We lease equipment to municipal fire brigades. They ask for a battery-powered heavy-lift multirotor drone that puts water or foam on roof fires before a ladder is up.

1. Volume: 40 aircraft a year.
2. Payload 25 kg, with a tank of 24 litres. A full tank must empty straight down within 90 s, started and stopped remotely. Loss of power must stop the flow.
3. Hover at full load for 12 minutes with a fifth of the charge left. Total thrust at least 1.6 times the take-off weight.
4. Mass without agent: 50 kg.
5. In flight it stays within a 3.3 m square. For our trailers it folds by hand to within 2.3 m square, without tools or loose parts. A released arm must not drop on the crew, and the aircraft must not arm with an arm unlatched.
6. It takes our fleet battery: 66.6 V, 51 Ah, 500 A peak, 15.5 kg, 204 x 259 x 160 mm high, handle on top, contacts underneath. A gloved crew changes it without tools.
7. It is filled from above by a 30 mm nozzle with the battery in place. Spills must not reach the battery.
8. It works in soot, spray and air at 100 °C for the length of one discharge.
9. It lands fully loaded at 0.7 m/s without permanent bending.
10. The pilot must see the fire and the point of impact through smoke. The crew must be able to cut all drives by hand.
11. Cost aim: 30,000 euros a unit without battery, tooling spread over three years.
12. Our maker has a general light-engineering shop: machining, sheet metal, welding, tube work, composite lay-up, 3D printing and final assembly. Moulders, casters, extruders, coaters, heat treaters and electronics assemblers are within a day's drive.

# The design

**What 25 kg of agent asks of the rotors**

The aircraft comes out at 57 kg dry, so it takes off at 82 kg, or 804 N. Six rotors each carry 134 N in hover. I size each for 250 N, which gives 1,500 / 804 = 1.87 times the weight.

The load cases are 250 N at any motor, a full tank, a 0.7 m/s landing, and one discharge in air at 100 °C.

**Layout**

| Choice | Taken | Alternative, and why it loses |
|---|---|---|
| Rotors | Six of 1,016 mm | Four with the same drives: 1,000 / 804 = 1.24, and the two arms saved don't lift that to 1.6. Eight of the same in a ring: 3.5 m square at best, too wide |
| Pattern | Nose and tail rotors raised | Flat regular ring of the same 2,200 mm diagonal: 3.2 m long, which fits but leaves under 0.1 m of the 3.3 m limit, against nearly 0.4 m |
| Battery and tank | Battery above tank | End to end: emptying moves the balance about 50 mm, against under 20 mm |
| Transport | Six folding arms | Removable arms: loose parts, and plugs opened in soot |
| Discharge | Pump and jet | Gravity through 0.32 m of head: 2.5 m/s, against 21 m/s |
| Arms | Aluminium tube | Carbon: saves about 0.9 kg of 2.1 kg of tube, at a higher price |

In plan the end discs clear the side discs by only 12 mm. Their arms therefore start 50 mm higher and rise 8°, which puts their hubs 116 mm above the side hubs.

The side motors are rolled 4° about their arms. In hover that adds 134 × sin 4° × 1.08 m = 10 N·m of yaw to the propeller's own 5.7 N·m. The rotors don't alternate round the ring, so the flight controller's mixer is set from each rotor's place, tilt and hand.

**Drive: torque needed against torque available**

| | Needed | Available |
|---|---|---|
| Hover, 134 N | 5.7 N·m at 2,330 rpm | 7 N·m continuous |
| Peak, 250 N | 10.7 N·m at 3,190 rpm | 12 N·m |
| Peak in 100 °C air | 3,190 / √0.79 = 3,600 rpm | 3,700 rpm |

The motor drives the propeller directly, on a 15 mm shaft in two 6002 bearings. The bell is shrunk on the magnet ring and grips up to 90 °C. Three spring pins carry the torque above that.

**Arms that fold and must still carry 200 N·m**

A side arm is 800 mm long from butt to motor, so the joint sees 250 × 0.8 = 200 N·m. Just outside its sleeve, the 45 x 1.5 mm tube carries 250 × 730 / 2,157 mm³ = 85 MPa, against a yield of 240 MPa for 6061-T6. The fixed stub has a 2.5 mm wall and carries 65 MPa where it leaves the fork. The hinge's hook, pins and lugs aren't yet shown to carry the 200 N·m; that has to be worked out before release.

All six arms share one hinge: a fork, a tongued socket, a 12 mm pin and a hooked lever opposite the pin. The hook's 8° taper takes up 0.2 mm of play or wear. Nut and disc washer give 16 N·m of friction, against 13 N·m from an end arm's weight, so a released arm stays put while its hinge is new. A thumb screw locks each lever, and five turns free it. Fourteen take it out, so a 70 mm lanyard, too short to reach a blade, ties it to its arm. Each arm has a sensor, and all six must see their levers before the aircraft arms.

End arms fold down. Side arms fold inward on axes tipped 8°, so the front arms pass over the rear ones.

**Frame and landing gear**

Two 3 mm plates of 7075 stand 62 mm apart, joined by channel rails, root blocks and posts. The skids are 25 x 2 mm tube, braced in an X to a plate under the tank. That plate also holds the valve and jet.

**Water below, battery above**

The tank is 1.5 mm welded 5052. Its floor falls 7° to the outlet at the rear. The pump gives 20 l/min through a 4.5 mm jet, so 24 litres last 72 s. A spring-return valve shuts without power.

The pump's inlet lies 19 mm above the floor, and alone would leave 0.4 litre in the tank. A milled hood over the outlet draws from 6.2 mm above the floor's lowest line instead, and leaves ½ × 6.2 × 50 × 269 mm³ = 0.04 litre. Two bent baffles of 1 mm sheet hang from the tank's top, each along and across one half, so that above their feet the water can surge through the whole 383 mm only in a strip 68 mm wide in the middle. All three are welded in before the tank is closed. They take up 0.12 litre, and the tank holds 24.0 litres beside them.

The filler neck, 34 mm in bore, rises behind a bulkhead that parts it from the battery. A basin round its mouth drains overboard.

The pack drops between corner guides with 1 mm of play each side. Lining 5 mm thick surrounds it. At 0.025 W/m·K, 0.25 m² and 80 °C of difference, about 100 W gets in. Over 72 s that warms 15.5 kg of cells by less than 1 °C.

**Materials and processes at 40 a year**

| Pieces | Material | Process, and what it asks |
|---|---|---|
| Frame plates | 7075 | Laser; threads and dowel holes made in a jig |
| Rails, tank, bay, pump box | 5052 | Laser and bend; clinch nuts where sheet is too thin for threads |
| Forks, sockets, levers, hubs | 7075 | Milled from few sides; corner radii for the cutter |
| Root blocks, saddles, mounts, suction hood | 6061 | Milled; split clamps |
| Hinge pins | 42CrMo4 | Turned |
| Motor bases, bells | 6061 | Turned; bearing seats bored from each end |
| Arm tubes, stubs | 6061 | Sawn and drilled |
| Skids | 6061 | Bent soft, then heat-treated |
| Blades, pods, arm brackets | PA6-GF30 | Injection moulded, 240 a year from each mould; draft |
| Hood, cowl, chins, case | PA12 | Powder printed, 40 of each a year; no tooling |
| Liners | Aerogel felt | Laser-cut |

The cost aim decides two things here: stock aluminium in place of carbon lay-up, and moulds only for pieces used at least four times per aircraft.

**Bought parts**

Stators, magnet rings, bearings, 80 A speed controllers, pump, valve, battery socket, fuses, flight controller, radio, stop receiver with its hand-held transmitter, air probe, positioning, radars and the visible and thermal camera. The camera tilts to 110° down, 20° past vertical, so it can follow the jet to its point of impact.

**Leads**

Hover draws about 6 × 1.65 kW / 66.6 V = 150 A. A low pack at peak is asked for 460 A for seconds. The main plug holds a 400 A slow fuse, and pulling it cuts every drive. Bus bars in nose and tail feed each arm through its own 80 A fuse and keyed plug. Each arm's leads run inside its tube, with 80 mm of slack in a coil; a folded hinge draws 45 mm.

**Assembly and service**

1. Build up the lower plate with rails, posts, saddles, bus bars and root blocks. Close it with the upper plate, and bolt on the skids.
2. Fit the battery bay.
3. Build each arm complete but for its blades on the bench, plug it in and clamp it. A key in its root sets roll and depth, so a depot can change an arm without aligning it.
4. Fit avionics and covers, then tank, valve, braces and pump. Close the bay with filler basin, battery and lid.
5. Fit the propellers last.

**Check against the brief**

| Target | Verdict |
|---|---|
| 25 kg, 24 litres | Met: sized for 25 kg; the tank holds 24.0 litres when full to its top |
| Empty in 90 s; stops without power | Met by calculation, to be tested: all but about 0.04 litre leaves in 72 s. The 18 s in hand are for the last of it, which the pump draws mixed with air. Spring-return valve. Pump and valve are worked by radio |
| Foam | Not shown: the barrel round the jet has no air inlets. Whether premix foams enough without them is to be tested; if not, they must be added |
| 12 min hover | 0.8 × 51 Ah / 150 A = 16 min; to be tested |
| Thrust 1.6 | 1.87 by calculation; to be tested, also in 100 °C air, where 1.6 leaves 11% of speed in hand and 1.87 only 3% |
| 50 kg dry | Missed: 57 kg. Carbon tubes would not close the gap. Do you accept 57 kg plus the arm catches? If not, the airframe must be made at least 7 kg lighter before release |
| 3.3 m flying | Met: 2.9 m |
| 2.3 m folded, by hand | Met: about 2.0 m square with the blades straight, and no tools. A thumb screw turned too far comes out, but hangs on its lanyard |
| Arms stay put; latch check | Latch check met: six sensors. Staying put missed: 16 against 13 N·m holds an end arm only while its hinge is new, and is to be tested as the hinges wear. A second catch must stop an end arm just after release, until a hand on the arm frees it; where it grips and how the hand frees it have to be worked out |
| Battery fit and change | The bay suits 204 x 259 x 160 mm, but the fit isn't shown: the model's pack has two front grooves for the lid's tabs, and a recess for the socket. Does yours? If not, tabs and socket must change. Four captive knurled screws need no tool; grip on their 4 mm high knobs with gloves is to be tested |
| Filling | Met for the 30 mm nozzle; drainage to be tested |
| 100 °C, soot, spray | To be tested |
| 0.7 m/s landing | Elastic to an estimated 0.9 m/s; to be tested |
| View, hand cut-off | Camera view in smoke to be tested. The main plug cuts every drive, but it sits inside the ring of rotors, so the radio's stop output must halt them first. A hand-held stop backs that up, with its own radio link to a receiver in the avionics case; its reach is to be tested |
| 30,000 euros | Not costed. Stock aluminium and untooled covers serve it; parts, labour and a 120th of the moulds have to be added up before release |

Weak spots, all still open:

- Nylon blades soften in heat just when thin air makes them spin faster. They set the limit on hotter gas. They must pass a spin test at 3,700 rpm, the most the drives give, and 100 °C. A probe under the nose warns the pilot of hotter gas.
- The motors are ventilated, so soot gets in. A run in soot must show that they last a discharge; if not, larger, sealed motors must replace them.
- Slosh is untested. The baffles leave the middle 68 mm of the tank's 269 mm width open from end to end, and the last 4 litres run free under them. If that upsets a part-full hover, they must reach lower and into the middle.
- A drop at 1.5 m/s would bend the skids, by estimate. It's about twice the speed asked; the manual must have them checked after it.
- Flight after losing a rotor is not shown. With a right-hand side rotor stopped, only nose and tail at about 400 N each could hold it level without spin, against 250 N, so it may crash. The manual keeps people off the ground where it could fall. Is that enough for the brigades? Otherwise it needs stronger end drives.

The model that follows doesn't have the arm catches yet. We won't release it for flight until they are in, the hinges are shown to carry their 200 N·m, the mass is accepted or cut, and the blades have passed their spin test.

design.py (build123d, millimetres) builds the pieces and their assembly, and ends with product, the parts list, where each made piece names the folder of its shop programs. Part 1 of 4:

FILE: design.py
"""Heat-resistant firefighting hexacopter: 2,200 mm diagonal, 25 kg payload, a tank of 24 litres.

The nose is at -x. A nose and a tail module carry three folding arms each; the battery
stands between them and the tank hangs under it. 
It weighs 57 kg dry, against the 50 kg asked for, so it takes off at 82 kg."""

from bisect import bisect
from math import atan2, copysign, cos, degrees, hypot, pi, radians, sin, sqrt, tan
from typing import NamedTuple

from build123d import *


SIDES = (-1, 1)
X, Y, Z = Vector(1, 0, 0), Vector(0, 1, 0), Vector(0, 0, 1)
PITCH = {3: 0.5, 4: 0.7, 5: 0.8, 6: 1.0, 8: 1.25}
CLEAR = {3: 3.4, 4: 4.5, 5: 5.5, 6: 6.6}
COUNTERBORE = {4: 8, 5: 9, 6: 11}
PRESS, SLIP = 0.03, 0.03  # a reamed hole under and over its dowel
CLINCH = {3: (4.2, 6.3), 4: (5.4, 7.9), 5: (6.4, 8.7)}  # self-clinching nuts: shank and body
SHEET, BEND_R = 1.5, 2
SKIN = 2  # wall of the printed covers


def corners(x, y, x0=0, y0=0):
    return [(x0 + i * x, y0 + j * y) for i in SIDES for j in SIDES]


def both_ends(points):
    return [(s * x, y) for s in SIDES for x, y in points]


def pair(x, y):
    return [(x, -y), (x, y)]


def circle_of(radius, count, start=0):
    return [(radius * cos(radians(a)), radius * sin(radians(a))) for a in (start + 360 * k / count for k in range(count))]


# ---- Frame
ARM_Z, PLATE_GAP, PLATE_T = 600, 62, 3
LOW_TOP, UP_UNDER = ARM_Z - PLATE_GAP / 2, ARM_Z + PLATE_GAP / 2
LOW_UNDER, UP_TOP = LOW_TOP - PLATE_T, UP_UNDER + PLATE_T
FRAME_X, FRAME_Y, FRAME_BREAK, FRAME_END_Y = 398, 172, 345, 105
RAIL_X, RAIL_FLANGE, RAIL_T, RAIL_SCREW_Y = 184, 26, 2, 157
RAIL_NOSE_SCREWS, RAIL_TANK_SCREWS, RAIL_TOP_SCREWS = (-170,), (-115, 0, 115, 170), (-170, 0, 170)
POST_D, POST_TAP = 10, 12
POSTS = both_ends(pair(212, 60) + pair(342, 140))
GROMMET_HOLE = 22

# ---- Arms
TUBE_D, TUBE_WALL = 45, 1.5
SIDE_BUTT, SIDE_AZIMUTH, SIDE_LENGTH = (280, 200), 70, 800
END_BUTT, END_RISE, END_LENGTH = (468, 650), 8, 480
MOTOR_ROLL = 4
CROSS_TILT = 8  # front arms fold over the rear ones
FOLD_RANGE = 90


class Arm(NamedTuple):
    name: str
    butt: tuple
    azimuth: float
    rise: float
    length: float
    hinge_roll: float
    motor_roll: float
    hand: int  # 1 turns anticlockwise, seen from above
    rotor: float
    swing: tuple = (0, 0)

    @property
    def frame(self):
        return Pos(*self.butt) * Rot(0, 0, self.azimuth) * Rot(0, -self.rise, 0)

    @property
    def hinge(self):
        return self.frame * Rot(self.hinge_roll, 0, 0)

    @property
    def motor(self):
        return self.frame * Pos(self.length, 0, 0) * Rot(self.motor_roll, 0, 0)


def side_butt(sx, sy):
    return (sx * SIDE_BUTT[0], sy * SIDE_BUTT[1], ARM_Z)


ARMS = [
    Arm("nose", (-END_BUTT[0], 0, END_BUTT[1]), 180, END_RISE, END_LENGTH, 0, 0, -1, 133, (2, -9)),
    Arm("front left", side_butt(-1, -1), 180 + SIDE_AZIMUTH, 0, SIDE_LENGTH, 90 + CROSS_TILT, -MOTOR_ROLL, -1, 78, (0, -101)),
    Arm("rear left", side_butt(1, -1), -SIDE_AZIMUTH, 0, SIDE_LENGTH, CROSS_TILT - 90, MOTOR_ROLL, 1, 45),
    Arm("tail", (END_BUTT[0], 0, END_BUTT[1]), 0, END_RISE, END_LENGTH, 0, 0, 1, 95),
    Arm("rear right", side_butt(1, 1), SIDE_AZIMUTH, 0, SIDE_LENGTH, 90 - CROSS_TILT, -MOTOR_ROLL, -1, 64),
    Arm("front right", side_butt(-1, 1), 180 - SIDE_AZIMUTH, 0, SIDE_LENGTH, -90 - CROSS_TILT, MOTOR_ROLL, 1, 56),
]

# ---- Split clamps at the arm roots and motor mounts
CLAMP_L, CLAMP_W, CLAMP_SPLIT, CLAMP_H = 40, 66, 0.5, PLATE_GAP / 2
CLAMP_SCREWS, CLAMP_TAP = corners(11, 27.5), 16
CAP_R, CAP_EAR = 27, 18  # the loose half of a clamp: its back, and the seat of its screws
KEY_D, KEY_L, KEY_OUT, KEY_HOLE = 4, 10, 3.5, 4.1  # a dowel in each seat stands in a hole of the tube, and sets its roll and depth
KEY_SCREW = (6, 10, 3)  # in a root block the key is a set screw's dog point: thread, length, point
ROOT_AT = -92  # middle of the root clamp, along the arm from the butt
ROOT_SLIT, ROOT_SEAT, ROOT_TAP, ROOT_ACCESS = 1.6, 14, 11, 10
ROOT_DOWEL, ROOT_DOWEL_D, ROOT_DOWEL_L = (0, -27.5), 6, 12  # one in each plate takes the arm's moment in shear
ROOT_DOWEL_IN = ROOT_DOWEL_L - PLATE_T
SADDLE_X = END_BUTT[0] + ROOT_AT * cos(radians(END_RISE))
SADDLE_AXIS = END_BUTT[1] + ROOT_AT * sin(radians(END_RISE)) - LOW_TOP
SADDLE_W, SADDLE_SCREWS, SADDLE_TAP, SADDLE_WINDOW = 104, corners(11, 43), 11, (60, 8, 38)
SADDLE_NOTCH = (37, 15, 47)  # in both flanks: from y, between two heights

# ---- Folding hinge: x along the arm from the butt, y along the pin, the latch at +z
SLEEVE_D, SLEEVE_L, HEAD_L, SHOULDER, CABLE_BORE = 53, 70, 28, 10, 36
SLEEVE_R, SLEEVE_BORE = SLEEVE_D / 2, TUBE_D + 0.35  # room for the glue and for the tolerance of drawn tube
SLEEVE_LEAD_IN, CABLE_BREAK = 0.5, 1
PIN_Z, PIN_D, KNUCKLE_R = -38, 12, 11
TONGUE_W, FORK_GAP, CORNER_R = 34, 36.08, 4.2
BUSH_D, BUSH_L, BUSH_FLANGE = 14, 12, (21, 1)
PIN_HEAD, PIN_SHANK, PIN_L, PIN_THREAD = (18, 5), SLEEVE_D - 1, 66, (8, 13)
DISC_WASHER = (18, 8.4, 2.2)  # DIN 6796, 2.6 high when free, drawn at its fitted height
PIN_KEY = (6, 4, 42)  # socket for a 6 mm hexagon key: across flats, its depth, its hole's depth
DOWEL_AT, DOWEL_D, DOWEL_L, DOWEL_CLEAR = 48, 4, 50, 4.1  # a spring pin through sleeve and tube
DOWEL_Z = 4  # off the axis, so that a tube is pinned only one way round
STUB_L, STUB_WALL = 104, 2.5
STUB_BUSH = (44.5, 1.5, 8, 34)  # guards the leads in the stub's inner end: flange, its thickness, plug length, bore
LUG_W, LUG_TOP, LUG_SLOT = 24, 45, 10.4
LATCH_Z, LATCH_PIVOT, LATCH_CATCH, LATCH_PIN_D = 37, -14, 18, 6
LEVER_T, LEVER_HEEL, LEVER_TOP, KNOB, LATCH_RANGE = 10, -46, 47, (104, 40, 12), 14
HOOK_TAPER, HOOK_TIP, HOOK_CROWN = 8, 32.5, 41.5  # the hook wedges on its pin, and takes up 0.2 of play or wear
HOOK_BACK = (6, 30, 54)  # the lever is deepest over its hook, which shares a side arm's moment with the hinge pin: from, to, top
SPRING_AT, SPRING_D, SPRING_WIRE, SPRING_POCKET = -33, 7, 1, 7.5
LEVER_BELLY, LEVER_UNDER, LEVER_BORE = 32, 38, LATCH_PIN_D + 0.05
SPRING_FOOT, SPRING_L, SPRING_FREE, SPRING_COILS = 25, 18, 23.5, 9  # 4 N at the knob
LOCK_AT, LOCK_POCKET, LOCK_SCREW = (8, 38.5), (7, 3), (5, 12, 20, 4)  # a thumb screw in the socket's lug enters the shut lever
LOCK_TURNS, LOCK_OUT = 5, 14  # turns that free the lever, and that take the screw out; it then hangs on a lanyard bonded into the near end of the hollow cross pin
SENSOR_X, SENSOR_D, SENSOR_L, SENSOR_GAP = 5, 4, 15, 1.5  # sees the lever only when the arm is open and hooked

# ---- Motor mount, pod and arm bracket: origin where the motor's axis meets the tube's
MOUNT_AT, DECK_UNDER, DECK_TOP, DECK_END, MOUNT_STEP = -64, 21, 35, 34, (-56, 29)
TUBE_END = MOUNT_AT + CLAMP_L / 2 - 1
MOTOR_SCREWS, MOTOR_SEAT, MOTOR_PILOT = circle_of(27, 4, 45), 28, 38
ESC_SCREWS, ESC_TAP = pair(-33, 27), 8
DECK_WINDOW = (-43, -25, 16)
POD_SCREWS, POD_TAP = [(MOUNT_AT, 9), (MOUNT_AT, 21)], 8
POD_WALL, POD_BOX, DRAFT = 2.2, (-88, 20, 37, -45, 29), 1
# z, inner end, outer end, half width, fullness
POD_ROWS = [(-44, -54, 45, 25, 3.2), (-41, -58, 51, 30, 3.1), (-34, -60, 55, 33, 3), (-20, -60, 57.5, 36, 2.8), (-6, -60, 59, 42, 2.5),
            (9, -60, 60.5, 53, 2.2), (21, -61, 61.5, 59.5, 2.05), (34, -62, 62.5, 62, 2)]  # the rim doesn't turn in
POD_PANEL, PANEL_DEPTH = (42, 14, 22), 0.6  # the sunk panel on both cheeks: its outer end, its top, its corner
BRACKET_AT, BRACKET_L, BRACKET_D, BRACKET_W, BRACKET_SLIT = -133, 38, 51, 30, 2
BRACKET_LUG, BRACKET_SCREW_Z = (9, 36), 30.5

# ---- Motor, z from the tube's axis
BELL_D, BELL_FOOT, BELL_TOP, BELL_WEB = 110, 39, 73, 3
BASE_D, BASE_T, BASE_HUB, BASE_SHOULDER, TOWER = 109, 3, (66, 44), (46, 46), (40, 63)
BASE_FOOT, BASE_BORE, BASE_VENTS, VENT_D = 32, 28, circle_of(42, 12), 12
BEARING_BORE, BEARING_D, BEARING_W = 15, 32, 9  # 6002, sealed, with hot-running grease; drawn as two plain rings
STATOR_D, STATOR_H, STATOR_HUB, STATOR_SLOTS = 98, 20, (64, 18), 36
MAGNET_BORE, MAGNET_D, MAGNET_Z, MAGNET_POLES = 99, 106, (44, 66), 42
MAGNET_FIT, MAGNET_STOP = 0.09, 97  # the bell is shrunk on, and grips up to 90 C
MAGNET_PINS, MAGNET_PIN = circle_of(51, 3), (2.5, 10)  # spring pins in notches of the ring carry the torque at any temperature
BELL_VENTS = circle_of(38, 6, 30)
BELL_GROOVE = (67, 69, 107)  # between skirt and lid: two heights, and its root
WAVE_T, SHAFT_COLLAR, SHAFT_FLANGE, SHAFT_PILOT, SHAFT_TAP = 0.5, 20, (44, 5), (12, 6), 12
END_WASHER = (20, 3)

# ---- Propeller, 1,016 x 330
PROP_R, BLADE_PIVOT, ROOT_R, ROOT_T = 508, 42, 17, 13
HUB_D, HUB_END_R, HUB_T, HUB_POST, HUB_SCREWS, HUB_SEAT, HUB_PLATE_T = 48, 14, 9, 18, circle_of(17, 4, 45), 4, 6
HUB_RECESS = 4  # for the shaft's pilot
WASHER_D, WASHER_T, PIVOT_D, PIVOT_BORE = 2 * HUB_END_R, 1, 10, 6.2
PIVOT_WAVE, WAVE_GAP = (21, 10.5), 1.6  # DIN 137 B10, 1 thick and 2.1 high when free, drawn at its fitted height
HUB_GAP, ROOT_BORE = ROOT_T + 2 * WASHER_T + WAVE_GAP, 25
EYE_BUSH = (ROOT_BORE - 0.2, PIVOT_D + 0.05, ROOT_T)  # bonded in the eye, which runs round it as a strap: outside, bore, length
BLADE_Z = BELL_TOP + HUB_T + WASHER_T + ROOT_T / 2
BLADE_EDGE = 1.2  # land on both edges
BLADE_RANGE = (-120, 138)  # back to the hub, forward to the hub plate
BLADE_SKIN, BLADE_RIB, GROOVES, GROOVE_END, GROOVED = 3.6, 2.8, 4, 185, 0.8  # the thick inner part is cored from below, over this share of its chord
BLADE_CAMBER, CAMBER_RUN = 0.045, (30, 130)  # of the chord, and where it grows from nothing
# From the pivot, chord, thickness, pitch angle, leading edge's y and z. The blade cones up by 2 degrees, along the sum of thrust and centrifugal force.
# It pulls 1.7 kN in hover and 3.5 kN at peak torque: 20 and 42 MPa at the bore of the eye, 9 and 19 MPa in the neck, against 110 MPa when damp
BLADE_ROWS = [(0, 30, 12, 0, 15, 0), (18, 31, 12, 0, 15.5, 0.3), (36, 39, 11.5, 13, 18, 5), (60, 62, 9.5, 23, 22, 12), (88, 79, 7.5, 22, 26, 16),
              (130, 78, 5.3, 17, 26, 16), (200, 69, 4.3, 12, 24, 16), (280, 58, 4.1, 9.3, 21, 17), (360, 46, 3.6, 7.4, 17, 18),
              (430, 35, 2.9, 6.3, 13, 19), (455, 28, 2.6, 6, 9, 19), (PROP_R - BLADE_PIVOT, 17, 2.2, 6, 2, 18.5)]

# ---- Landing gear
SKID_D, SKID_WALL, SKID_Y, SKID_Z, SKID_BEND_R, SKID_LEAN, LEG_RAKE, LEG_TOP_X = 25, 2, 260, 20, 70, 9.5, 22, 220
FOOT_X, FOOT_L, FOOT_D, FOOT_NECK, FOOT_BORE = 297, 72, 2 * SKID_Z, 32, SKID_D - 0.4
SKID_RISE = (LOW_UNDER - SKID_Z) / cos(radians(SKID_LEAN))
SKID_CORNER = LEG_TOP_X + SKID_RISE * tan(radians(LEG_RAKE))
LEG_TOP_Y = SKID_Y - SKID_RISE * sin(radians(SKID_LEAN))
LEG_RUN = (SKID_CORNER - LEG_TOP_X, SKID_Y - LEG_TOP_Y)
LEG_SPLAY = degrees(atan2(hypot(*LEG_RUN), LOW_UNDER - SKID_Z))
LEG_WAY = Vector(sin(radians(LEG_SPLAY)), 0, -cos(radians(LEG_SPLAY)))
SOCKET_W, SOCKET_L, SOCKET_FLOOR, SOCKET_BOLT, SOCKET_TAP = 35, 60, 25, 45, 14
SOCKET_BORE, SOCKET_LEAD_IN = SKID_D + 0.3, 1  # room for the glue and for the tolerance of the tube
LEG_BLOCK_AT, LEG_BLOCK_BORE = -10, 22
LEG_SCREWS = corners(11, 11, LEG_BLOCK_AT)
BRACE_Z, BRACE_D, BRACE_WALL, BRACE_FLAT, BRACE_EYE, BRACE_HUB_R = 255, 16, 1.5, 22, 10, 54
COLLAR_D, COLLAR_L, COLLAR_TOP, COLLAR_EYE, COLLAR_LUG_T, COLLAR_LUG_W = 33, 34, 19, 38, 6, 20
COLLAR_DOWN = (LOW_UNDER - BRACE_Z) / cos(radians(LEG_SPLAY))
COLLAR_PIN_D, COLLAR_PIN_L, COLLAR_PIN_UP = 3, 32, 10  # a spring pin through collar and leg
SPIDER_T, SPIDER_Z = 4, BRACE_Z + BRACE_WALL


def leg_frame(sx, sy):
    """On the leg's axis under the lower plate, with x the way the leg leans."""
    return Pos(sx * LEG_TOP_X, sy * LEG_TOP_Y, LOW_UNDER) * Rot(0, 0, degrees(atan2(sy * LEG_RUN[1], sx * LEG_RUN[0])))


def point(frame, at):
    return (frame * Pos(*Vector(at))).position


def way(frame, direction):
    return point(frame, direction) - frame.position


BRACE_END = point(leg_frame(1, 1), LEG_WAY * COLLAR_DOWN - X * COLLAR_EYE)
BRACE_AZIMUTH = degrees(atan2(BRACE_END.Y, BRACE_END.X))
BRACE_L = round(hypot(BRACE_END.X, BRACE_END.Y) - BRACE_HUB_R)
SPIDER_R = hypot(BRACE_END.X, BRACE_END.Y) - BRACE_L
SPIDER_EYES = corners(SPIDER_R * cos(radians(BRACE_AZIMUTH)), SPIDER_R * sin(radians(BRACE_AZIMUTH)))

# ---- Tank, pump box and discharge line
TANK_FRONT, TANK_REAR, TANK_Y, TANK_FLOOR, TANK_SLOPE = -155, 290, 136, 345, 7
TANK_RIM, TANK_STEP, TANK_FLANGE = 560, 255, (-140, 182, 168)
CROWN_FRONT, CROWN_REAR, CROWN_TOP = -151, 235, 558
SUCTION = (18, 28, 305, 340, 2)  # the hood over the outlet: depth, half width, foot, top, wall
BAFFLE_T, BAFFLE_Y, BAFFLE_FOOT, BAFFLE_GAP, BAFFLE_NOTCH = 1, 34, 360, 4.5, 12
NECK_X, NECK_D, NECK_BORE, NECK_TOP, NECK_SPIGOT = 124, 44, 34, 728, 40
FILLER_THREAD, FILLER_PITCH, FILLER_TAP, CAP_D, CAP_H, CAP_PLUG, CAP_SEAL = 36, 1.5, 14, 48, 12, 13, 1.5  # M36 x 1.5
OUTLET_Z, OUTLET_D, OUTLET_L, OUTLET_SPIGOT, NIPPLE_D = 324, 36, 30, 26, 20
NIPPLE_TIP = CROWN_REAR + OUTLET_L - 17
BOX_FRONT, BOX_REAR, BOX_TOP, BOX_SCREWS = 270, 440, 468, [(280, 330), (280, 445)]
PUMP_Z, PUMP_SCREWS, PUMP_FRONT = 352, corners(30, 30), 300
PUMP_WASHER, DRIVER_HOLE = (9, 4.3, 0.8), 10
LINE_Z, LINE_D, LINE_WALL, LINE_SOCKET, LINE_PLAY = 276, 16, 1.5, 14, 2.5
VALVE_AT, VALVE_END, VALVE_BORE, VALVE_SCREWS = 24, 54, 10, corners(12, 21)
PIPE_D, PIPE_FOOT, PIPE_WALL, PIPE_HEAD, PIPE_SOCKET, PIPE_TAP = 76, 126, 2, 16, 10, 10
JET_D = 4.5  # passes 20 l/min at 3.4 bar


def floor_z(x):
    """The underside of the tank and the pump box."""
    return TANK_FLOOR - (x - TANK_FRONT) * tan(radians(TANK_SLOPE))


# ---- Battery bay
BAY_FRONT, BAY_REAR, BAY_Y, BAY_FOOT, BAY_TOP = -150, 178, 140, 662, 742
BAY_X, BAY_HALF = (BAY_FRONT + BAY_REAR) / 2, (BAY_REAR - BAY_FRONT) / 2
TRAY_TOP, BAY_SCREW_Z, BAY_SCREWS_X, LID_T, TAB_W, TAB_L = 700, 682, (-110, 110), 1.5, 32, 20
LID_SCREWS, LID_FERRULE, LID_KNOB = corners(BAY_HALF - 12, 80), 6.5, (16, 4)
LINER_T, LEAD_Z = 5, 590
LINER_FRONT, LINER_Y, LINER_FOOT = BAY_FRONT + 2 * SHEET, BAY_Y - 2 * SHEET, LOW_TOP + SHEET
GUIDE_T, GUIDE_W, GUIDE_RAMP = 6.5, 26, (5.5, 20)  # corner guides stand proud of the liners, and catch a pack that comes 6 off centre
BATTERY_L, BATTERY_W, BATTERY_PLAY = 204, 259, 1
BATTERY_FRONT = LINER_FRONT + GUIDE_T + BATTERY_PLAY
BULKHEAD_X, BULKHEAD_FOOT, WING_H = BATTERY_FRONT + BATTERY_L + BATTERY_PLAY + GUIDE_T, 22, 36
BATTERY_Z = (LINER_FOOT + LINER_T, BAY_TOP - LID_T - LINER_T)
HANDLE, HANDLE_WELL = (20, 12), (90, 120, 36)  # a bar across a well, with 24 under it for gloved fingers
TRAY_SCREWS_FRONT, TRAY_SCREWS_REAR = pair(-110, 100), pair(BULKHEAD_X + 14, 100)
LEAD_HOLES, DATA_HOLE = (-16, 16), 40
DOCK, DOCK_EAR, DOCK_BLADE = (28, 56, 34), 36, (6, 14, 10)  # the socket that the battery drops onto, and its row of signal pins
CONTACT_D, CONTACT_FOOT, CONTACT_UP = 8, 12, 20
DOCK_X = BATTERY_FRONT + DOCK[0] / 2
DOCK_SCREWS = pair(DOCK_X, DOCK_EAR)
DOCK_ROOM, TAB_ROOM = (DOCK[0] + 2, 2 * DOCK_EAR + 16), (BAY_FRONT + TAB_L + 6 - BATTERY_FRONT, TAB_W + 12)  # notches in the battery's front: depth, width
PROBE_AT, PROBE_HOLE = (150, -70), (-44, 606)
BASIN, BASIN_FLOOR, BASIN_TOP = (46, 58), 710, 743  # round the filler: half length and half width
DRAIN_AT, DRAIN_Z, DRAIN_D, DRAIN_BORE, DRAIN_SOCKET, DRAIN_END = (150, 40), 648, 10, 8, (46, 58), 180  # spills run overboard on the right

# ---- Covers, with +x outward: z, inner end, outer end, half width, start of the taper, half width at the end, corner radius
HOOD_ROWS = [(566, 190, 445, 176, 352, 116, 22), (622, 190, 445, 176, 352, 116, 22), (654, 190, 444, 176, 340, 92, 22), (684, 190, 442, 173, 318, 70, 22),
             (694, 192, 440, 158, 306, 62, 20), (697, 194, 439, 104, 300, 56, 18), (708, 197, 428, 92, 298, 50, 16), (712, 204, 416, 76, 294, 42, 14)]
COWL_ROWS = [(566, 250, 403, 176, 352, 116, 14), (650, 250, 403, 176, 352, 116, 14), (669, 254, 401, 174, 350, 110, 14), (678, 262, 400, 158, 346, 100, 14),
             (681, 270, 399, 84, 346, 62, 12), (691, 274, 397, 76, 346, 54, 10), (695, 278, 392, 66, 344, 46, 8)]
TAIL_CHIN_ROWS = [(565.5, 230, 445, 176, 352, 116, 22), (516, 230, 445, 176, 352, 116, 22), (504, 236, 435, 166, 347, 110, 14)]
NOSE_CHIN_ROWS = [(565.5, 230, 403, 176, 352, 116, 14), (540, 230, 388, 170, 342, 110, 14), (528, 236, 378, 158, 336, 102, 10)]
WINDOW_END, WINDOW_TOP, CHIN_START, CHIN_LIP = 336, 641, 276, 546
HOOD_WELLS, COVER_WELLS, WELL_D, WELL_FLOOR = pair(203, 102) + pair(362, 80), pair(300, 112) + pair(362, 80), 7, 3
CAMERA_AT, CAMERA_SCREWS, CAMERA_D, CAMERA_RANGE = (-388, 0, 507), pair(352, 12), 35, (-15, 110)  # it tilts down past the jet
SWITCH_AT, SWITCH_THREAD = (298, 34), 8

# ---- Electrics
BUS_X, BUS_Y, BAR, INSULATOR, GROOVE = 268, 17, (94, 18, 5), (98, 58, 14), 2
STUD_AT, TERMINALS, BAR_SCREWS, INSULATOR_SCREWS = -37, (-10, 8, 26), (-23, 42), (-36, 36)  # an M8 stud for the heavy lugs, an M5 terminal for each arm
STUD_HEAD, STUD_L, FUSE = (13, 5.3), 20, (16, 14)
BUS_COVER, BUS_COVER_SCREWS = (INSULATOR[0] + 1 + 2 * SKIN, INSULATOR[1] + 1 + 2 * SKIN, 58), pair(20, 35.5)
SOCKET_FACE, SOCKET_Z, SOCKET_ALONG, SOCKET_IN, PLUG_L = (26, 11), 50, -28, 6, 14  # each arm plugs into the bus cover
BUS_WINDOW = (214, 324, 40)  # in the upper plate; the cover lifts out through it
CASE, CASE_TOP, GASKET_T = (200, 342, 82), 691, 1.5  # the sealed, lagged case of the avionics: x from and to, half width
CASE_SCREWS, CASE_GROMMETS = pair(207.5, 74.5) + pair(334.5, 74.5), pair(300, 67)
CASE_FLOOR = UP_TOP + LINER_T + SHEET
BOARD_AT, BOARD, BOARD_SCREWS, STANDOFF_D, STANDOFF_L = (299, 0), (78, 106, 1.6), corners(34, 48), 4.2, 10
PILOT_AT, PILOT_SCREWS, DAMPER_H = (232, -32), corners(22, 30), 8
RADIO_AT, GNSS_AT, RECEIVER_AT, PLUG_AT, FUSE_AT = (233, 41), (312, 124), (-249, 0), (-192, 0), (318, 102)
RADAR_X = 345
STOP_AT, STOP_CASE = (224, 41), (26, 42, 12)  # the stop receiver, bonded on the radio
AIR_AT, AIR_BODY = (322, -56), 10  # the air probe in the nose chin, under the grommet of its lead
EAR_T = 3
EARS = {"Radio": 34, "Positioning antenna": 30, "Positioning receiver": 46, "Main plug": 36, "Branch fuses": 25, "Radar": 34}  # half the distance between two screws
UPPER_UNITS = {"Positioning antenna": GNSS_AT, "Positioning receiver": RECEIVER_AT, "Main plug": PLUG_AT}
UPPER_GROMMETS, LOWER_GROMMETS = [(-322, -56), (362, 112)], both_ends([(322, 56)])


# ================================================================ Modelling aids

def outline(points):
    """A face through (x, y) or (x, y, corner radius) points."""
    spots, runs = [Vector(p[0], p[1]) for p in points], []
    for k, (p, v) in enumerate(zip(points, spots)):
        if len(p) < 3:
            runs.append((v, None, v))
            continue
        a, b = (spots[k - 1] - v).normalized(), (spots[(k + 1) % len(spots)] - v).normalized()
        half = radians(a.get_angle(b)) / 2
        back = p[2] / tan(half)
        runs.append((v + a * back, v + (a + b).normalized() * (p[2] / sin(half) - p[2]), v + b * back))
    edges = []
    for (start, middle, end), following in zip(runs, runs[1:] + runs[:1]):
        if middle is not None:
            edges.append(Edge.make_three_point_arc(start, middle, end))
        if (following[0] - end).length > 1e-6:
            edges.append(Edge.make_line(end, following[0]))
    face = Face(Wire(edges))
    return face if face.normal_at().Z > 0 else -face


def prism(points, plane, start, end, mode=Mode.ADD):
    """Extrudes an outline on a plane from start to end along the plane's normal."""
    extrude(plane.offset(start) * outline(points), end - start, dir=plane.z_dir, mode=mode)


def block(x0, x1, y0, y1, z0, z1, radius=0, mode=Mode.ADD):
    prism([(x, y, radius) if radius else (x, y) for x, y in ((x0, y0), (x1, y0), (x1, y1), (x0, y1))], Plane.XY, z0, z1, mode)


def hexagon(across, z0, z1, mode=Mode.ADD):
    prism(circle_of(across / sqrt(3), 6), Plane.XY, z0, z1, mode)


def rod(at, along, d, length, mode=Mode.ADD):
    add(Solid.make_cylinder(d / 2, length, Plane(at, z_dir=along)), mode=mode)


def hole(at, along, d, depth):
    rod(at, along, d, depth, Mode.SUBTRACT)


def lead_in(mouth, inward, d, size):
    add(Solid.make_cone(d / 2 + size, d / 2, size, Plane(mouth, z_dir=inward)), mode=Mode.SUBTRACT)


def holes(points, d, z0, z1):
    add([Solid.make_cylinder(d / 2, z1 - z0, Plane((x, y, z0))) for x, y in points], mode=Mode.SUBTRACT)


def drilled_depth(size, depth):
    return depth + 2.5 * PITCH[size]


def reamer_drill(d):
    return round(d - 0.2, 1)


def tapped(at, along, size, depth):
    """A blind metric thread with its core hole."""
    hole(at, along, size, depth)
    hole(at, along, size - PITCH[size], drilled_depth(size, depth))


def reamed(at, along, d, depth):
    """A blind reamed hole, drilled 2 deeper."""
    hole(at, along, d, depth)
    hole(at, along, reamer_drill(d), depth + 2)


def turned(profile):
    """Revolves (radius, z) points about Z."""
    revolve(Plane.XZ * outline(profile), Axis.Z)


def between(rows, at):
    """The row at a place, on smooth curves through the given rows that never overshoot them."""
    k = min(max(bisect([r[0] for r in rows], at) - 1, 0), len(rows) - 2)

    def rate(i, c):
        return (rows[i + 1][c] - rows[i][c]) / (rows[i + 1][0] - rows[i][0])

    def slope(i, c):
        p, q = rate(max(i - 1, 0), c), rate(min(i, len(rows) - 2), c)
        return 2 * p * q / (p + q) if p * q > 0 else 0

    h = rows[k + 1][0] - rows[k][0]
    t = (at - rows[k][0]) / h
    return (at, *((1 + 2 * t) * (1 - t) ** 2 * rows[k][c] + t * (1 - t) ** 2 * h * slope(k, c) + t * t * (3 - 2 * t) * rows[k + 1][c]
                  + t * t * (t - 1) * h * slope(k + 1, c) for c in range(1, len(rows[0]))))


def channel(a0, a1, base, top, t=SHEET, r=BEND_R):
    """The section of a bent U: outer faces at a0, a1 and base, legs out to top."""
    inner = base + copysign(t, top - base)
    return [(a0, top), (a0, base, r + t), (a1, base, r + t), (a1, top), (a1 - t, top), (a1 - t, inner, r), (a0 + t, inner, r), (a0 + t, top)]


def angle(a, b, a_end, b_end, t=SHEET, r=BEND_R):
    """The section of a bent L: outer corner at (a, b), legs out to a_end and b_end."""
    a_in, b_in = a + copysign(t, a_end - a), b + copysign(t, b_end - b)
    return [(a, b_end), (a, b, r + t), (a_end, b), (a_end, b_in), (a_in, b_in, r), (a_in, b_end)]


def flat(places):
    return [(p.X, p.Y) for p in places]


# ================================================================ Frame

def root_frame(arm):
    """The middle of a side arm's root block, with its slit (+y) toward the nose or the tail."""
    frame = arm.frame * Pos(ROOT_AT, 0, 0)
    return frame if way(frame, Y).X * arm.butt[0] > 0 else frame * Rot(0, 0, 180)


SIDE_ARMS = [arm for arm in ARMS if not arm.rise]
SOLID_SIDE, SLIT_SIDE = [p for p in CLAMP_SCREWS if p[1] < 0], [p for p in CLAMP_SCREWS if p[1] > 0]
ROOT_SCREWS, PINCH_SCREWS = (flat(point(root_frame(arm), p) for arm in SIDE_ARMS for p in side) for side in (SOLID_SIDE, SLIT_SIDE))
ROOT_DOWELS, ROOT_KEYS = (flat(point(root_frame(arm), p) for arm in SIDE_ARMS) for p in (ROOT_DOWEL, (0, 0)))
BLOCK_SCREWS = flat(point(leg_frame(sx, sy), p) for sx in SIDES for sy in SIDES for p in LEG_SCREWS)
END_SCREWS = both_ends([(SADDLE_X + x, y) for x, y in SADDLE_SCREWS])
STANDOFFS = [(BOARD_AT[0] + x, BOARD_AT[1] + y) for x, y in BOARD_SCREWS]
DAMPERS = [(PILOT_AT[0] + x, PILOT_AT[1] + y) for x, y in PILOT_SCREWS]


def ears(name, at):
    return [(at[0], at[1] + s * EARS[name]) for s in SIDES]


CASE_NUTS = DAMPERS + ears("Radio", RADIO_AT)
UPPER_TAPS = HOOD_WELLS + [(-x, y) for x, y in COVER_WELLS] + CASE_SCREWS + [p for name, at in UPPER_UNITS.items() for p in ears(name, at)]
LOWER_TAPS = (both_ends(COVER_WELLS + ears("Radar", (RADAR_X, 0)) + [(BUS_X + x, y) for x, y in BUS_COVER_SCREWS]) + ears("Branch fuses", FUSE_AT) + [PROBE_AT])


def frame_plate():
    """What both plates share: the outline with its ears over the legs, and the holes of the bolts that tie them."""
    quarter = [(RAIL_X, FRAME_Y, 8), (218, 190, 8), (238, FRAME_Y, 8), (FRAME_BREAK, FRAME_Y, 20), (FRAME_X, FRAME_END_Y, 20)]
    half = quarter + [(x, -y, r) for x, y, r in reversed(quarter)]
    prism(half + [(-x, -y, r) for x, y, r in half], Plane.XY, 0, PLATE_T)
    holes(ROOT_SCREWS + BLOCK_SCREWS + END_SCREWS, CLEAR[5], 0, PLATE_T)
    holes(POSTS, CLEAR[4], 0, PLATE_T)
    holes(ROOT_DOWELS, ROOT_DOWEL_D + SLIP, 0, PLATE_T)


def make_lower_plate():
    with BuildPart() as plate:
        frame_plate()
        holes([p for x in RAIL_NOSE_SCREWS + RAIL_TANK_SCREWS for p in pair(x, RAIL_SCREW_Y)], CLEAR[5], 0, PLATE_T)
        holes(both_ends([(BUS_X + x, 0) for x in INSULATOR_SCREWS]), CLEAR[4], 0, PLATE_T)
        holes(TRAY_SCREWS_FRONT + TRAY_SCREWS_REAR, CLINCH[4][0], 0, PLATE_T)
        holes(PINCH_SCREWS, CLEAR[5], 0, PLATE_T)
        holes(LOWER_TAPS, 3, 0, PLATE_T)
        holes(LOWER_GROMMETS, GROMMET_HOLE, 0, PLATE_T)
        holes([(NECK_X, 0)], NECK_D + 4, 0, PLATE_T)
        for x0, x1, y0 in ((-89, -7, 8), (7, 74, 8), (97, 138, 38)):  # lightening windows
            for s in SIDES:
                block(x0, x1, s * y0, s * 128, 0, PLATE_T, 14, Mode.SUBTRACT)
        block(-160, -103, -80, 80, 0, PLATE_T, 14, Mode.SUBTRACT)
    return plate.part


def make_upper_plate():
    with BuildPart() as plate:
        frame_plate()
        block(BAY_FRONT, BAY_REAR, -BAY_Y, BAY_Y, 0, PLATE_T, 3, Mode.SUBTRACT)
        for s in SIDES:  # notches for the end saddles
            block(s * (SADDLE_X - CLAMP_L / 2 - 7), s * (FRAME_X + 10), -CLAMP_W / 2 - 1, CLAMP_W / 2 + 1, 0, PLATE_T, 3, Mode.SUBTRACT)
        holes([p for x in RAIL_TOP_SCREWS for p in pair(x, RAIL_SCREW_Y)], CLEAR[5], 0, PLATE_T)
        holes(PINCH_SCREWS + ROOT_KEYS, ROOT_ACCESS, 0, PLATE_T)
        holes(pair(PLUG_AT[0], BUS_Y), 16, 0, PLATE_T)
        x0, x1, y = BUS_WINDOW
        for s in SIDES:
            block(s * x0, s * x1, -y, y, 0, PLATE_T, 6, Mode.SUBTRACT)
        holes(UPPER_TAPS, 3, 0, PLATE_T)
        holes(CASE_GROMMETS, GROMMET_HOLE + 4, 0, PLATE_T)
        holes(UPPER_GROMMETS, GROMMET_HOLE, 0, PLATE_T)
    return plate.part


def make_side_rail():
    """A channel that opens inward and carries the power leads; its outer face is at y = 0."""
    with BuildPart() as rail:
        prism([(y, z, *r) for z, y, *r in channel(0, PLATE_GAP, 0, -RAIL_FLANGE, RAIL_T)], Plane.YZ, -RAIL_X, RAIL_X)
        holes([(x, RAIL_SCREW_Y - FRAME_Y) for x in RAIL_NOSE_SCREWS + RAIL_TANK_SCREWS], CLINCH[5][0], 0, RAIL_T)
        holes([(x, RAIL_SCREW_Y - FRAME_Y) for x in RAIL_TOP_SCREWS], CLINCH[5][0], PLATE_GAP - RAIL_T, PLATE_GAP)
    return rail.part


def make_post():
    with BuildPart() as post:
        rod((0, 0, 0), Z, POST_D, PLATE_GAP)
        tapped((0, 0, 0), Z, 4, POST_TAP)
        tapped((0, 0, PLATE_GAP), -Z, 4, POST_TAP)
    return post.part


def make_clamp_half():
    with BuildPart() as half:
        with BuildSketch(Plane.YZ) as section:
            Circle(CAP_R)
            Rectangle(CLAMP_W - 1, 2 * CAP_EAR)
            split(bisect_by=Plane((0, CLAMP_SPLIT, 0), z_dir=Y))
            fillet([v for v in section.vertices() if abs(hypot(v.X, v.Y) - CAP_R) < 1e-4], 5.2)
            Circle(TUBE_D / 2, mode=Mode.SUBTRACT)
        extrude(amount=CLAMP_L / 2, both=True)
        holes(CLAMP_SCREWS, CLEAR[5], 0, CAP_EAR)
    return half.part


def make_root_block():
    """Stands between the plates; two screws across its slit pinch a side arm's stub."""
    with BuildPart() as root:
        block(-CLAMP_L / 2, CLAMP_L / 2, -CLAMP_W / 2, CLAMP_W / 2, -CLAMP_H, CLAMP_H)
        hole((-CLAMP_L / 2, 0, 0), X, TUBE_D, CLAMP_L)
        block(-CLAMP_L / 2, CLAMP_L / 2, 0, CLAMP_W / 2, -ROOT_SLIT / 2, ROOT_SLIT / 2, mode=Mode.SUBTRACT)
        holes(SLIT_SIDE, 5, -CLAMP_H, 0)
        holes(SLIT_SIDE, CLEAR[5], 0, CLAMP_H)
        holes(SLIT_SIDE, COUNTERBORE[5], ROOT_SEAT, CLAMP_H)
        for x, y in SOLID_SIDE:
            for s in SIDES:
                tapped((x, y, s * CLAMP_H), -Z * s, 5, ROOT_TAP)
        for s in SIDES:
            reamed((*ROOT_DOWEL, s * CLAMP_H), -Z * s, ROOT_DOWEL_D - PRESS, ROOT_DOWEL_IN)
        holes([(0, 0)], KEY_SCREW[0], 0, CLAMP_H)
    return root.part


SADDLE_SEAT = Pos(0, 0, SADDLE_AXIS) * Rot(0, -END_RISE, 0)


def make_end_saddle():
    """Stands between the plates and seats a nose or tail stub at its rise."""
    with BuildPart() as saddle:
        block(-CLAMP_L / 2, CLAMP_L / 2, -SADDLE_W / 2, SADDLE_W / 2, 0, PLATE_GAP, 4)
        block(-CLAMP_L / 2, CLAMP_L / 2, -CLAMP_W / 2, CLAMP_W / 2, PLATE_GAP, SADDLE_AXIS + 5)
        split(bisect_by=Plane(SADDLE_SEAT).offset(-CLAMP_SPLIT), keep=Keep.BOTTOM)
        hole(point(SADDLE_SEAT, -X * CLAMP_L), way(SADDLE_SEAT, X), TUBE_D, 2 * CLAMP_L)
        w, z0, z1 = SADDLE_WINDOW
        prism([(-w / 2, z0, 9), (w / 2, z0, 9), (w / 2, z1, 9), (-w / 2, z1, 9)], Plane.YZ, -CLAMP_L, CLAMP_L, Mode.SUBTRACT)
        y, low, high = SADDLE_NOTCH
        for s in SIDES:
            prism([(s * y, low, 9), (s * SADDLE_W, low), (s * SADDLE_W, high), (s * y, high, 9)], Plane.YZ, -CLAMP_L, CLAMP_L, Mode.SUBTRACT)
        hole(SADDLE_SEAT.position, way(SADDLE_SEAT, -Z), KEY_D - PRESS, SADDLE_AXIS - z1 + 2)
        for x, y in CLAMP_SCREWS:
            tapped(point(SADDLE_SEAT, (x, y, -CLAMP_SPLIT)), way(SADDLE_SEAT, -Z), 5, CLAMP_TAP)
        for x, y in SADDLE_SCREWS:
            tapped((x, y, 0), Z, 5, SADDLE_TAP)
            tapped((x, y, PLATE_GAP), -Z, 5, SADDLE_TAP)
    return saddle.part


# ================================================================ Folding hinge

ALONG_Y = Plane.XZ  # sketches in (x, z); its normal is -y


def hinge_head(side, lower_w):
    """Sleeve and lugs of a fork (side -1) or a socket (side 1), before the knuckle is shaped."""
    with BuildSketch(Plane.YZ, mode=Mode.PRIVATE) as section:
        Circle(SLEEVE_R)
        Rectangle(LUG_W, LUG_TOP, align=(Align.CENTER, Align.MIN))
        Rectangle(lower_w, KNUCKLE_R - PIN_Z, align=(Align.CENTER, Align.MAX))
        fillet([v for v in section.vertices() if abs(hypot(v.X, v.Y) - SLEEVE_R) < 1e-4 and 10 < abs(v.Y)], CORNER_R)
    extrude(section.sketch, HEAD_L, dir=X * side)


def latch_lugs(side, pin_x):
    """Rounds and slots the lugs on top, and bores the sleeve."""
    for x0, x1 in ((0, side * 8), (side * HEAD_L, side * (HEAD_L - 8))):
        with BuildSketch(ALONG_Y, mode=Mode.PRIVATE) as corner:
            Polygon((x0, LUG_TOP), (x1, LUG_TOP), (x1, LUG_TOP - 8), (x0, LUG_TOP - 8), align=None)
            with Locations((x1, LUG_TOP - 8)):
                Circle(8, mode=Mode.SUBTRACT)
        extrude(corner.sketch, LUG_W, both=True, mode=Mode.SUBTRACT)
    half = LUG_SLOT / 2
    prism([(-half, 50), (-half, SLEEVE_R + 1, CORNER_R), (half, SLEEVE_R + 1, CORNER_R), (half, 50)], Plane.YZ, -HEAD_L, HEAD_L, Mode.SUBTRACT)
    hole((pin_x, -LUG_W / 2, LATCH_Z), Y, LATCH_PIN_D - PRESS, LUG_W)
    rod((0, 0, 0), X * side, SLEEVE_D, SLEEVE_L)
    hole((0, 0, 0), X * side, CABLE_BORE, SHOULDER)
    hole((side * SHOULDER, 0, 0), X * side, SLEEVE_BORE, SLEEVE_L)
    lead_in((side * SLEEVE_L, 0, 0), -X * side, SLEEVE_BORE, SLEEVE_LEAD_IN)
    lead_in((0, 0, 0), X * side, CABLE_BORE, CABLE_BREAK)
    hole((side * DOWEL_AT, -SLEEVE_R, DOWEL_Z), Y, DOWEL_D, SLEEVE_D)


def make_fork():
    """The fixed half of a hinge. The floor between its cheeks is the stop of the folded arm."""
    top, foot = PIN_Z + KNUCKLE_R, PIN_Z - KNUCKLE_R
    with BuildPart() as fork:
        hinge_head(-1, SLEEVE_D)
        prism([(-HEAD_L, top), (KNUCKLE_R, top), (KNUCKLE_R, foot), (-HEAD_L, foot)], ALONG_Y, -SLEEVE_R, SLEEVE_R, Mode.SUBTRACT)
        prism([(-HEAD_L, top), (KNUCKLE_R, top, 3), (KNUCKLE_R, foot, KNUCKLE_R), (-6, foot, KNUCKLE_R), (-HEAD_L, top - 3)], ALONG_Y, -SLEEVE_R, SLEEVE_R)
        block(-HEAD_L, KNUCKLE_R, -FORK_GAP / 2, FORK_GAP / 2, foot, -SLEEVE_R, mode=Mode.SUBTRACT)
        latch_lugs(-1, LATCH_PIVOT)
        for s in SIDES:  # corner reliefs of the slot
            hole((-HEAD_L, s * (FORK_GAP / 2 - CORNER_R), -SLEEVE_R), X, 2 * CORNER_R, HEAD_L)
        hole((0, -SLEEVE_R, PIN_Z), Y, PIN_D, SLEEVE_D)
        hole((SPRING_AT, 0, SPRING_FOOT), Z, SPRING_POCKET, 3)
    return fork.part


def make_arm_socket():
    """The moving half. The square heel of its tongue meets the fork when the arm is folded."""
    heel, top, foot, notch = SLEEVE_R + PIN_Z, PIN_Z + KNUCKLE_R, PIN_Z - KNUCKLE_R, 6.5
    with BuildPart() as socket:
        hinge_head(1, TONGUE_W)
        prism([(6, foot), (HEAD_L, foot), (HEAD_L, top - 3)], ALONG_Y, -SLEEVE_R, SLEEVE_R, Mode.SUBTRACT)
        prism([(0, top), (heel, top, -heel), (heel, foot), (0, foot)], ALONG_Y, -TONGUE_W / 2, TONGUE_W / 2)
        latch_lugs(1, LATCH_CATCH)
        hole((0, -SLEEVE_R, top + notch), Y, 2 * notch, SLEEVE_D)  # run-out of the knuckle
        hole((0, -SLEEVE_R, PIN_Z), Y, BUSH_D, SLEEVE_D)
        hole((LOCK_AT[0], -LUG_W / 2, LOCK_AT[1]), Y, LOCK_SCREW[0], LUG_W)
        hole((SENSOR_X, 0, 0), Z, SENSOR_D + 0.2, LEVER_BELLY)
    return socket.part


BUSH_PROFILE = [(PIN_D / 2 + 0.015, -BUSH_L), (BUSH_D / 2 - 0.3, -BUSH_L), (BUSH_D / 2 + 0.02, 0.8 - BUSH_L), (BUSH_D / 2 + 0.02, 0),
                (BUSH_FLANGE[0] / 2, 0), (BUSH_FLANGE[0] / 2, BUSH_FLANGE[1]), (PIN_D / 2 + 0.015, BUSH_FLANGE[1])]


def make_hinge_bush():
    with BuildPart() as bush:
        turned(BUSH_PROFILE)
    return bush.part


PIN_R, PIN_END_R, PIN_HEAD_R = PIN_D / 2 - 0.015, PIN_THREAD[0] / 2, PIN_HEAD[0] / 2
PIN_PROFILE = [(PIN_END_R - 1, PIN_L), (PIN_END_R, PIN_L - 1), (PIN_END_R, PIN_SHANK), (PIN_R - 0.5, PIN_SHANK), (PIN_R, PIN_SHANK - 0.5), (PIN_R, 0), (PIN_HEAD_R, 0),
               (PIN_HEAD_R, 1 - PIN_HEAD[1]), (PIN_HEAD_R - 1, -PIN_HEAD[1])]


def make_hinge_pin():
    """A hollow fitted bolt. Nut and disc washer press the cheeks on the bushes' flanges, for 16 N m of friction; an end arm's weight gives 13."""
    h, (key, depth, drilled) = PIN_HEAD[1], PIN_KEY
    with BuildPart() as pin:
        turned([(0, PIN_L), *PIN_PROFILE, (0, -h)])
        hole((0, 0, -h), Z, key, drilled)
        hexagon(key, -h, depth - h, Mode.SUBTRACT)
    return pin.part


def hook_face(z):
    """The tapered face of the hook, which touches the socket's pin."""
    return LATCH_CATCH + LATCH_PIN_D / 2 / cos(radians(HOOK_TAPER)) + (LATCH_Z - z) * tan(radians(HOOK_TAPER))


def make_latch_lever():
    """Its hook wedges behind the socket's pin and draws the butts together. Its toe meets the fork when the knob is lifted."""
    lift, toe_r = radians(LATCH_RANGE), 1.5
    toe = LATCH_Z - toe_r + (SLEEVE_R + toe_r - LATCH_Z + (LATCH_PIVOT - LEVER_HEEL - toe_r) * sin(lift)) / cos(lift)
    near, (kx, kz, kr), (back_from, back_to, back) = LATCH_CATCH - 3.8, KNOB, HOOK_BACK
    with BuildPart() as lever:
        with BuildSketch(ALONG_Y) as side:
            add(outline([(LEVER_HEEL, toe, toe_r), (-40.5, toe, 1), (-40.5, LEVER_UNDER, 3), (-26, LEVER_UNDER, 4), (-20, LEVER_BELLY, 5), (near, LEVER_BELLY, 1),
                         (near, HOOK_CROWN, 2.6), (hook_face(HOOK_CROWN), HOOK_CROWN, 2.6), (hook_face(HOOK_TIP), HOOK_TIP, 1), (70, HOOK_TIP, 30), (kx, kz - 6),
                         (kx, kz + 3), (62, 41, 30), (back_to, back, 20), (back_from, back, 20), (LATCH_PIVOT, LEVER_TOP, 20), (LEVER_HEEL, LEVER_TOP, 5)]))
            with Locations((kx, kz)):
                Circle(kr)
            fillet([v for v in side.vertices() if abs(hypot(v.X - kx, v.Y - kz) - kr) < 1e-4 and v.X < kx - 5], 4)
        extrude(amount=LEVER_T / 2, both=True)
        hole((LATCH_PIVOT, -LEVER_T / 2, LATCH_Z), Y, LEVER_BORE, LEVER_T)
        hole((SPRING_AT, 0, SPRING_FOOT + SPRING_L), -Z, SPRING_POCKET, SPRING_FOOT + SPRING_L - LEVER_UNDER)
        for s in SIDES:
            hole((LOCK_AT[0], s * LEVER_T / 2, LOCK_AT[1]), -Y * s, *LOCK_POCKET)
    return lever.part


def make_latch_spring():
    with BuildPart() as spring:
        rod((0, 0, 0), Z, SPRING_D, SPRING_L)
        hole((0, 0, 0), Z, SPRING_D - 2 * SPRING_WIRE, SPRING_L)
    return spring.part


def tube_length(arm_length):
    return arm_length + TUBE_END - SHOULDER


def key_holes(arms, at_root):
    """Place and direction of the holes for the keys, in the stub or the tube that these arms share."""
    found = set()
    for arm in arms:
        if at_root:
            found.add((-ROOT_AT - SHOULDER, 180 if arm.rise else arm.hinge_roll))
        else:
            found.add((arm.length + MOUNT_AT - SHOULDER, arm.motor_roll - arm.hinge_roll))
    return [(Vector(x, 0, 0), way(Rot(roll, 0, 0), Z)) for x, roll in sorted(found)]


FRONT_ARMS, REAR_ARMS = ([arm for arm in SIDE_ARMS if arm.butt[0] * s > 0] for s in SIDES)
END_ARMS = [arm for arm in ARMS if arm.rise]
# Length, wall and key holes
TUBES = {"Stub tube": (STUB_L, STUB_WALL, key_holes(FRONT_ARMS + END_ARMS, True)), "Rear stub": (STUB_L, STUB_WALL, key_holes(REAR_ARMS, True)),
         "Front tube": (tube_length(SIDE_LENGTH), TUBE_WALL, key_holes(FRONT_ARMS, False)),
         "Side tube": (tube_length(SIDE_LENGTH), TUBE_WALL, key_holes(REAR_ARMS, False)),
         "End tube": (tube_length(END_LENGTH), TUBE_WALL, key_holes(END_ARMS, False))}


def arm_tube(length, wall, keys):
    """Starts at the sleeve's shoulder, with the hole for the cross pin."""
    with BuildPart() as tube:
        rod((0, 0, 0), X, TUBE_D, length)
        hole((0, 0, 0), X, TUBE_D - 2 * wall, length)
        hole((DOWEL_AT - SHOULDER, -TUBE_D / 2, DOWEL_Z), Y, DOWEL_CLEAR, TUBE_D)
        for at, outward in keys:
            hole(at, outward, KEY_HOLE, TUBE_D)
    return tube.part


def make_stub_tube():
    return arm_tube(*TUBES["Stub tube"])


def make_rear_stub():
    return arm_tube(*TUBES["Rear stub"])


def make_front_tube():
    return arm_tube(*TUBES["Front tube"])


def make_side_tube():
    return arm_tube(*TUBES["Side tube"])


def make_end_tube():
    return arm_tube(*TUBES["End tube"])

def make_arm_bracket():
    """A slit collar with the hook that takes the transport strap; it leaves the mould sideways."""
    half, (lug_w, lug_top), r, top = BRACKET_L / 2, BRACKET_LUG, BRACKET_D / 2, -TUBE_D / 2 - 1
    hook = [(half, top), (41, top), (41, -37, 3), (half, -37, 1.5), (half, -58, 4), (-half, -58, 4), (-half, -42, 1.5), (-41, -42, 1.5), (-41, -53), (-34, -53, 1.5),
            (-34, -57, 1.5),
            (-51, -57, 6), (-58, -42, 8), (-58, top), (-half, top)]
    windows = [[(-15.5, -54.5, 2), (15.5, -54.5, 2), (15.5, -27, 2), (-15.5, -27, 2)], [(-54.5, -38.5, 2), (-half, -38.5, 2), (-half, -27, 2), (-54.5, -27, 2)],
               [(half, -33.5, 2), (37.5, -33.5, 2), (37.5, -27, 2), (half, -27, 2)], [(-54.2, -42, 1.5), (-48.8, -53.5, 1.5), (-44.5, -53.5, 1.5), (-44.5, -42, 1.5)]]
    side = [(-half, r), (2 - half, lug_top, 3), (half - 2, lug_top, 3), (half, r), *hook]
    with BuildSketch(Plane.YZ) as front:
        Circle(r)
        Rectangle(lug_w, lug_top + 1, align=(Align.CENTER, Align.MIN))
        with Locations((0, top)):
            Rectangle(BRACKET_W, 40, align=(Align.CENTER, Align.MAX))
    with BuildPart() as bracket:
        prism(side, ALONG_Y, 0, r + 0.5)
        for window in windows:
            prism(window, ALONG_Y, 0, r + 0.5, Mode.SUBTRACT)
        draft([f for f in bracket.faces() if abs(f.normal_at().Y) < 0.5], ALONG_Y, 0.7 * DRAFT)
        mirror(about=ALONG_Y)
        extrude(front.sketch, 60, both=True, mode=Mode.INTERSECT)
        hole((-half, 0, 0), X, TUBE_D, BRACKET_L)
        block(-half, half, -BRACKET_SLIT / 2, BRACKET_SLIT / 2, 0, lug_top, mode=Mode.SUBTRACT)
        hole((0, -lug_w, BRACKET_SCREW_Z), Y, CLEAR[4], 2 * lug_w)
    return bracket.part


# ================================================================ Motor mount, pod and motor

def make_motor_mount():
    x0, x1, half = MOUNT_AT - CLAMP_L / 2, MOUNT_AT + CLAMP_L / 2, CLAMP_W / 2
    with BuildPart() as mount:
        prism([(x0, -half), (DECK_END, -half, 18), (DECK_END, half, 18), (x0, half)], Plane.XY, DECK_UNDER, DECK_TOP)
        block(x0, x1, -half, half, CLAMP_SPLIT, DECK_UNDER)
        block(x0, MOUNT_STEP[0], -half, half, MOUNT_STEP[1], DECK_TOP, mode=Mode.SUBTRACT)
        hole((x0, 0, 0), X, TUBE_D, CLAMP_L)
        holes([(MOUNT_AT, 0)], KEY_D - PRESS, 0, DECK_TOP)
        block(*DECK_WINDOW[:2], -DECK_WINDOW[2], DECK_WINDOW[2], DECK_UNDER, DECK_TOP, 6.5, Mode.SUBTRACT)
        holes([(0, 0)], MOTOR_PILOT, DECK_UNDER, DECK_TOP)
        holes(MOTOR_SCREWS, CLEAR[6], DECK_UNDER, DECK_TOP)
        holes(MOTOR_SCREWS, COUNTERBORE[6], DECK_UNDER, MOTOR_SEAT)
        for x, y in CLAMP_SCREWS:
            tapped((MOUNT_AT + x, y, CLAMP_SPLIT), Z, 5, CLAMP_TAP)
        for x, y in ESC_SCREWS:
            tapped((x, y, DECK_UNDER), Z, 4, ESC_TAP)
        for s in SIDES:
            for x, z in POD_SCREWS:
                tapped((x, s * half, z), -Y * s, 3, POD_TAP)
    return mount.part


POD_RIM = POD_ROWS[-1][0]


def pod_bowl(wall):
    """The round part of the pod, or with a wall the room inside it."""
    low, wires = POD_ROWS[0][0] + wall, []
    for k in range(19):
        z, x0, x1, half, n = between(POD_ROWS, low + (POD_RIM - low) * (0.35 * k / 18 + 0.325 * (1 - cos(pi * k / 18))))
        a, b, inset = (x1 - x0) / 2, half, wall * 1.15
        ring = [(copysign(abs(c) ** (2 / n), c), copysign(abs(s) ** (2 / n), s)) for c, s in circle_of(1, 20, 189)]
        wires.append(Wire([Edge.make_spline([Vector(x0 + a + (a - inset) * c, (b - inset) * s, z) for c, s in ring], periodic=True, parameters=list(range(21)))]))
    return Solid.make_loft(wires)


def pod_box(wall, top):
    """The square part round the clamp, or with a wall the room inside it."""
    x0, x1, half, z0, z1 = POD_BOX
    inset = wall + (z1 - top) * tan(radians(DRAFT))
    with BuildPart(mode=Mode.PRIVATE) as box:
        with BuildSketch(Plane((0.5 * (x0 + x1), 0, top))):
            Rectangle(x1 - x0 - 2 * inset, 2 * (half - inset))
        extrude(amount=z0 + wall - top, taper=DRAFT)
        fillet(box.edges().group_by(Axis.Z)[0].filter_by(Axis.X), 9 - wall)
        fillet([e for e in box.edges() if e.bounding_box().size.X < 2 and e.center().Z < top - 1], 4 - wall)
    return box.part.solid()


def pod_side(z):
    return POD_BOX[2] - (POD_BOX[4] - z - 3) * tan(radians(DRAFT))


def pod_outside(top):
    """Bowl and box, with the sunk panel."""
    (x0, _, _, z0, _), (end, high, corner) = POD_BOX, POD_PANEL
    with BuildPart(mode=Mode.PRIVATE) as panel:
        prism([(x0, z0), (end + 4, z0), (end, high, corner), (x0, high)], ALONG_Y, -BELL_D, BELL_D)
        add(pod_bowl(PANEL_DEPTH), mode=Mode.SUBTRACT)
    return pod_bowl(0) - panel.part + pod_box(0, top)


def pod(drilled=True):
    """Goes on from below, over the mount and the speed controller; air passes from the slots in its floor to the motor's vents."""
    x0, _, half, z0, z1 = POD_BOX
    slot, x = TUBE_D / 2 + 0.5, POD_SCREWS[0][0]
    with BuildPart() as part:
        add(pod_outside(z1))
        add(pod_bowl(POD_WALL), mode=Mode.SUBTRACT)
        add(pod_box(POD_WALL, POD_RIM), mode=Mode.SUBTRACT)
        prism([(-slot - 1, POD_RIM), (-slot, -slot, slot - 0.5), (slot, -slot, slot - 0.5), (slot + 1, POD_RIM)], Plane.YZ, x0, x0 + 2 * POD_WALL, Mode.SUBTRACT)
        for s in SIDES:  # ribs that lie on the mount
            for z, back in ((z0 + 4, half - 3.2), (z1 - 3, half - 1.6)):
                face = CLAMP_W / 2 + 0.01 * z
                with BuildSketch(Plane((x, s * (face + back) / 2, z))):
                    Rectangle(7 - 0.02 * z, back - face)
            loft()
        with BuildSketch(Plane((-18, 0, z0))):  # cooling slots
            with GridLocations(9, 0, 5, 1):
                SlotOverall(36, 4, rotation=90)
        extrude(amount=6, mode=Mode.SUBTRACT)
        if drilled:
            with BuildSketch(ALONG_Y):
                with Locations(*POD_SCREWS):
                    Circle(CLEAR[3] / 2)
            extrude(amount=half + 1, both=True, mode=Mode.SUBTRACT)
    return part.part


def make_pod():
    return pod()


BASE_PROFILE = [(MOTOR_PILOT / 2 - 0.5, BASE_FOOT), (MOTOR_PILOT / 2 - 0.02, BASE_FOOT + 0.5), (MOTOR_PILOT / 2 - 0.02, DECK_TOP), (BASE_D / 2, DECK_TOP),
                (BASE_D / 2, DECK_TOP + BASE_T), (BASE_HUB[0] / 2, DECK_TOP + BASE_T), (BASE_HUB[0] / 2, BASE_HUB[1]), (BASE_SHOULDER[0] / 2, BASE_HUB[1]),
                (BASE_SHOULDER[0] / 2, BASE_SHOULDER[1]), (TOWER[0] / 2 - 0.025, BASE_SHOULDER[1]), (TOWER[0] / 2 - 0.025, TOWER[1] - 0.5),
                (TOWER[0] / 2 - 0.5, TOWER[1])]
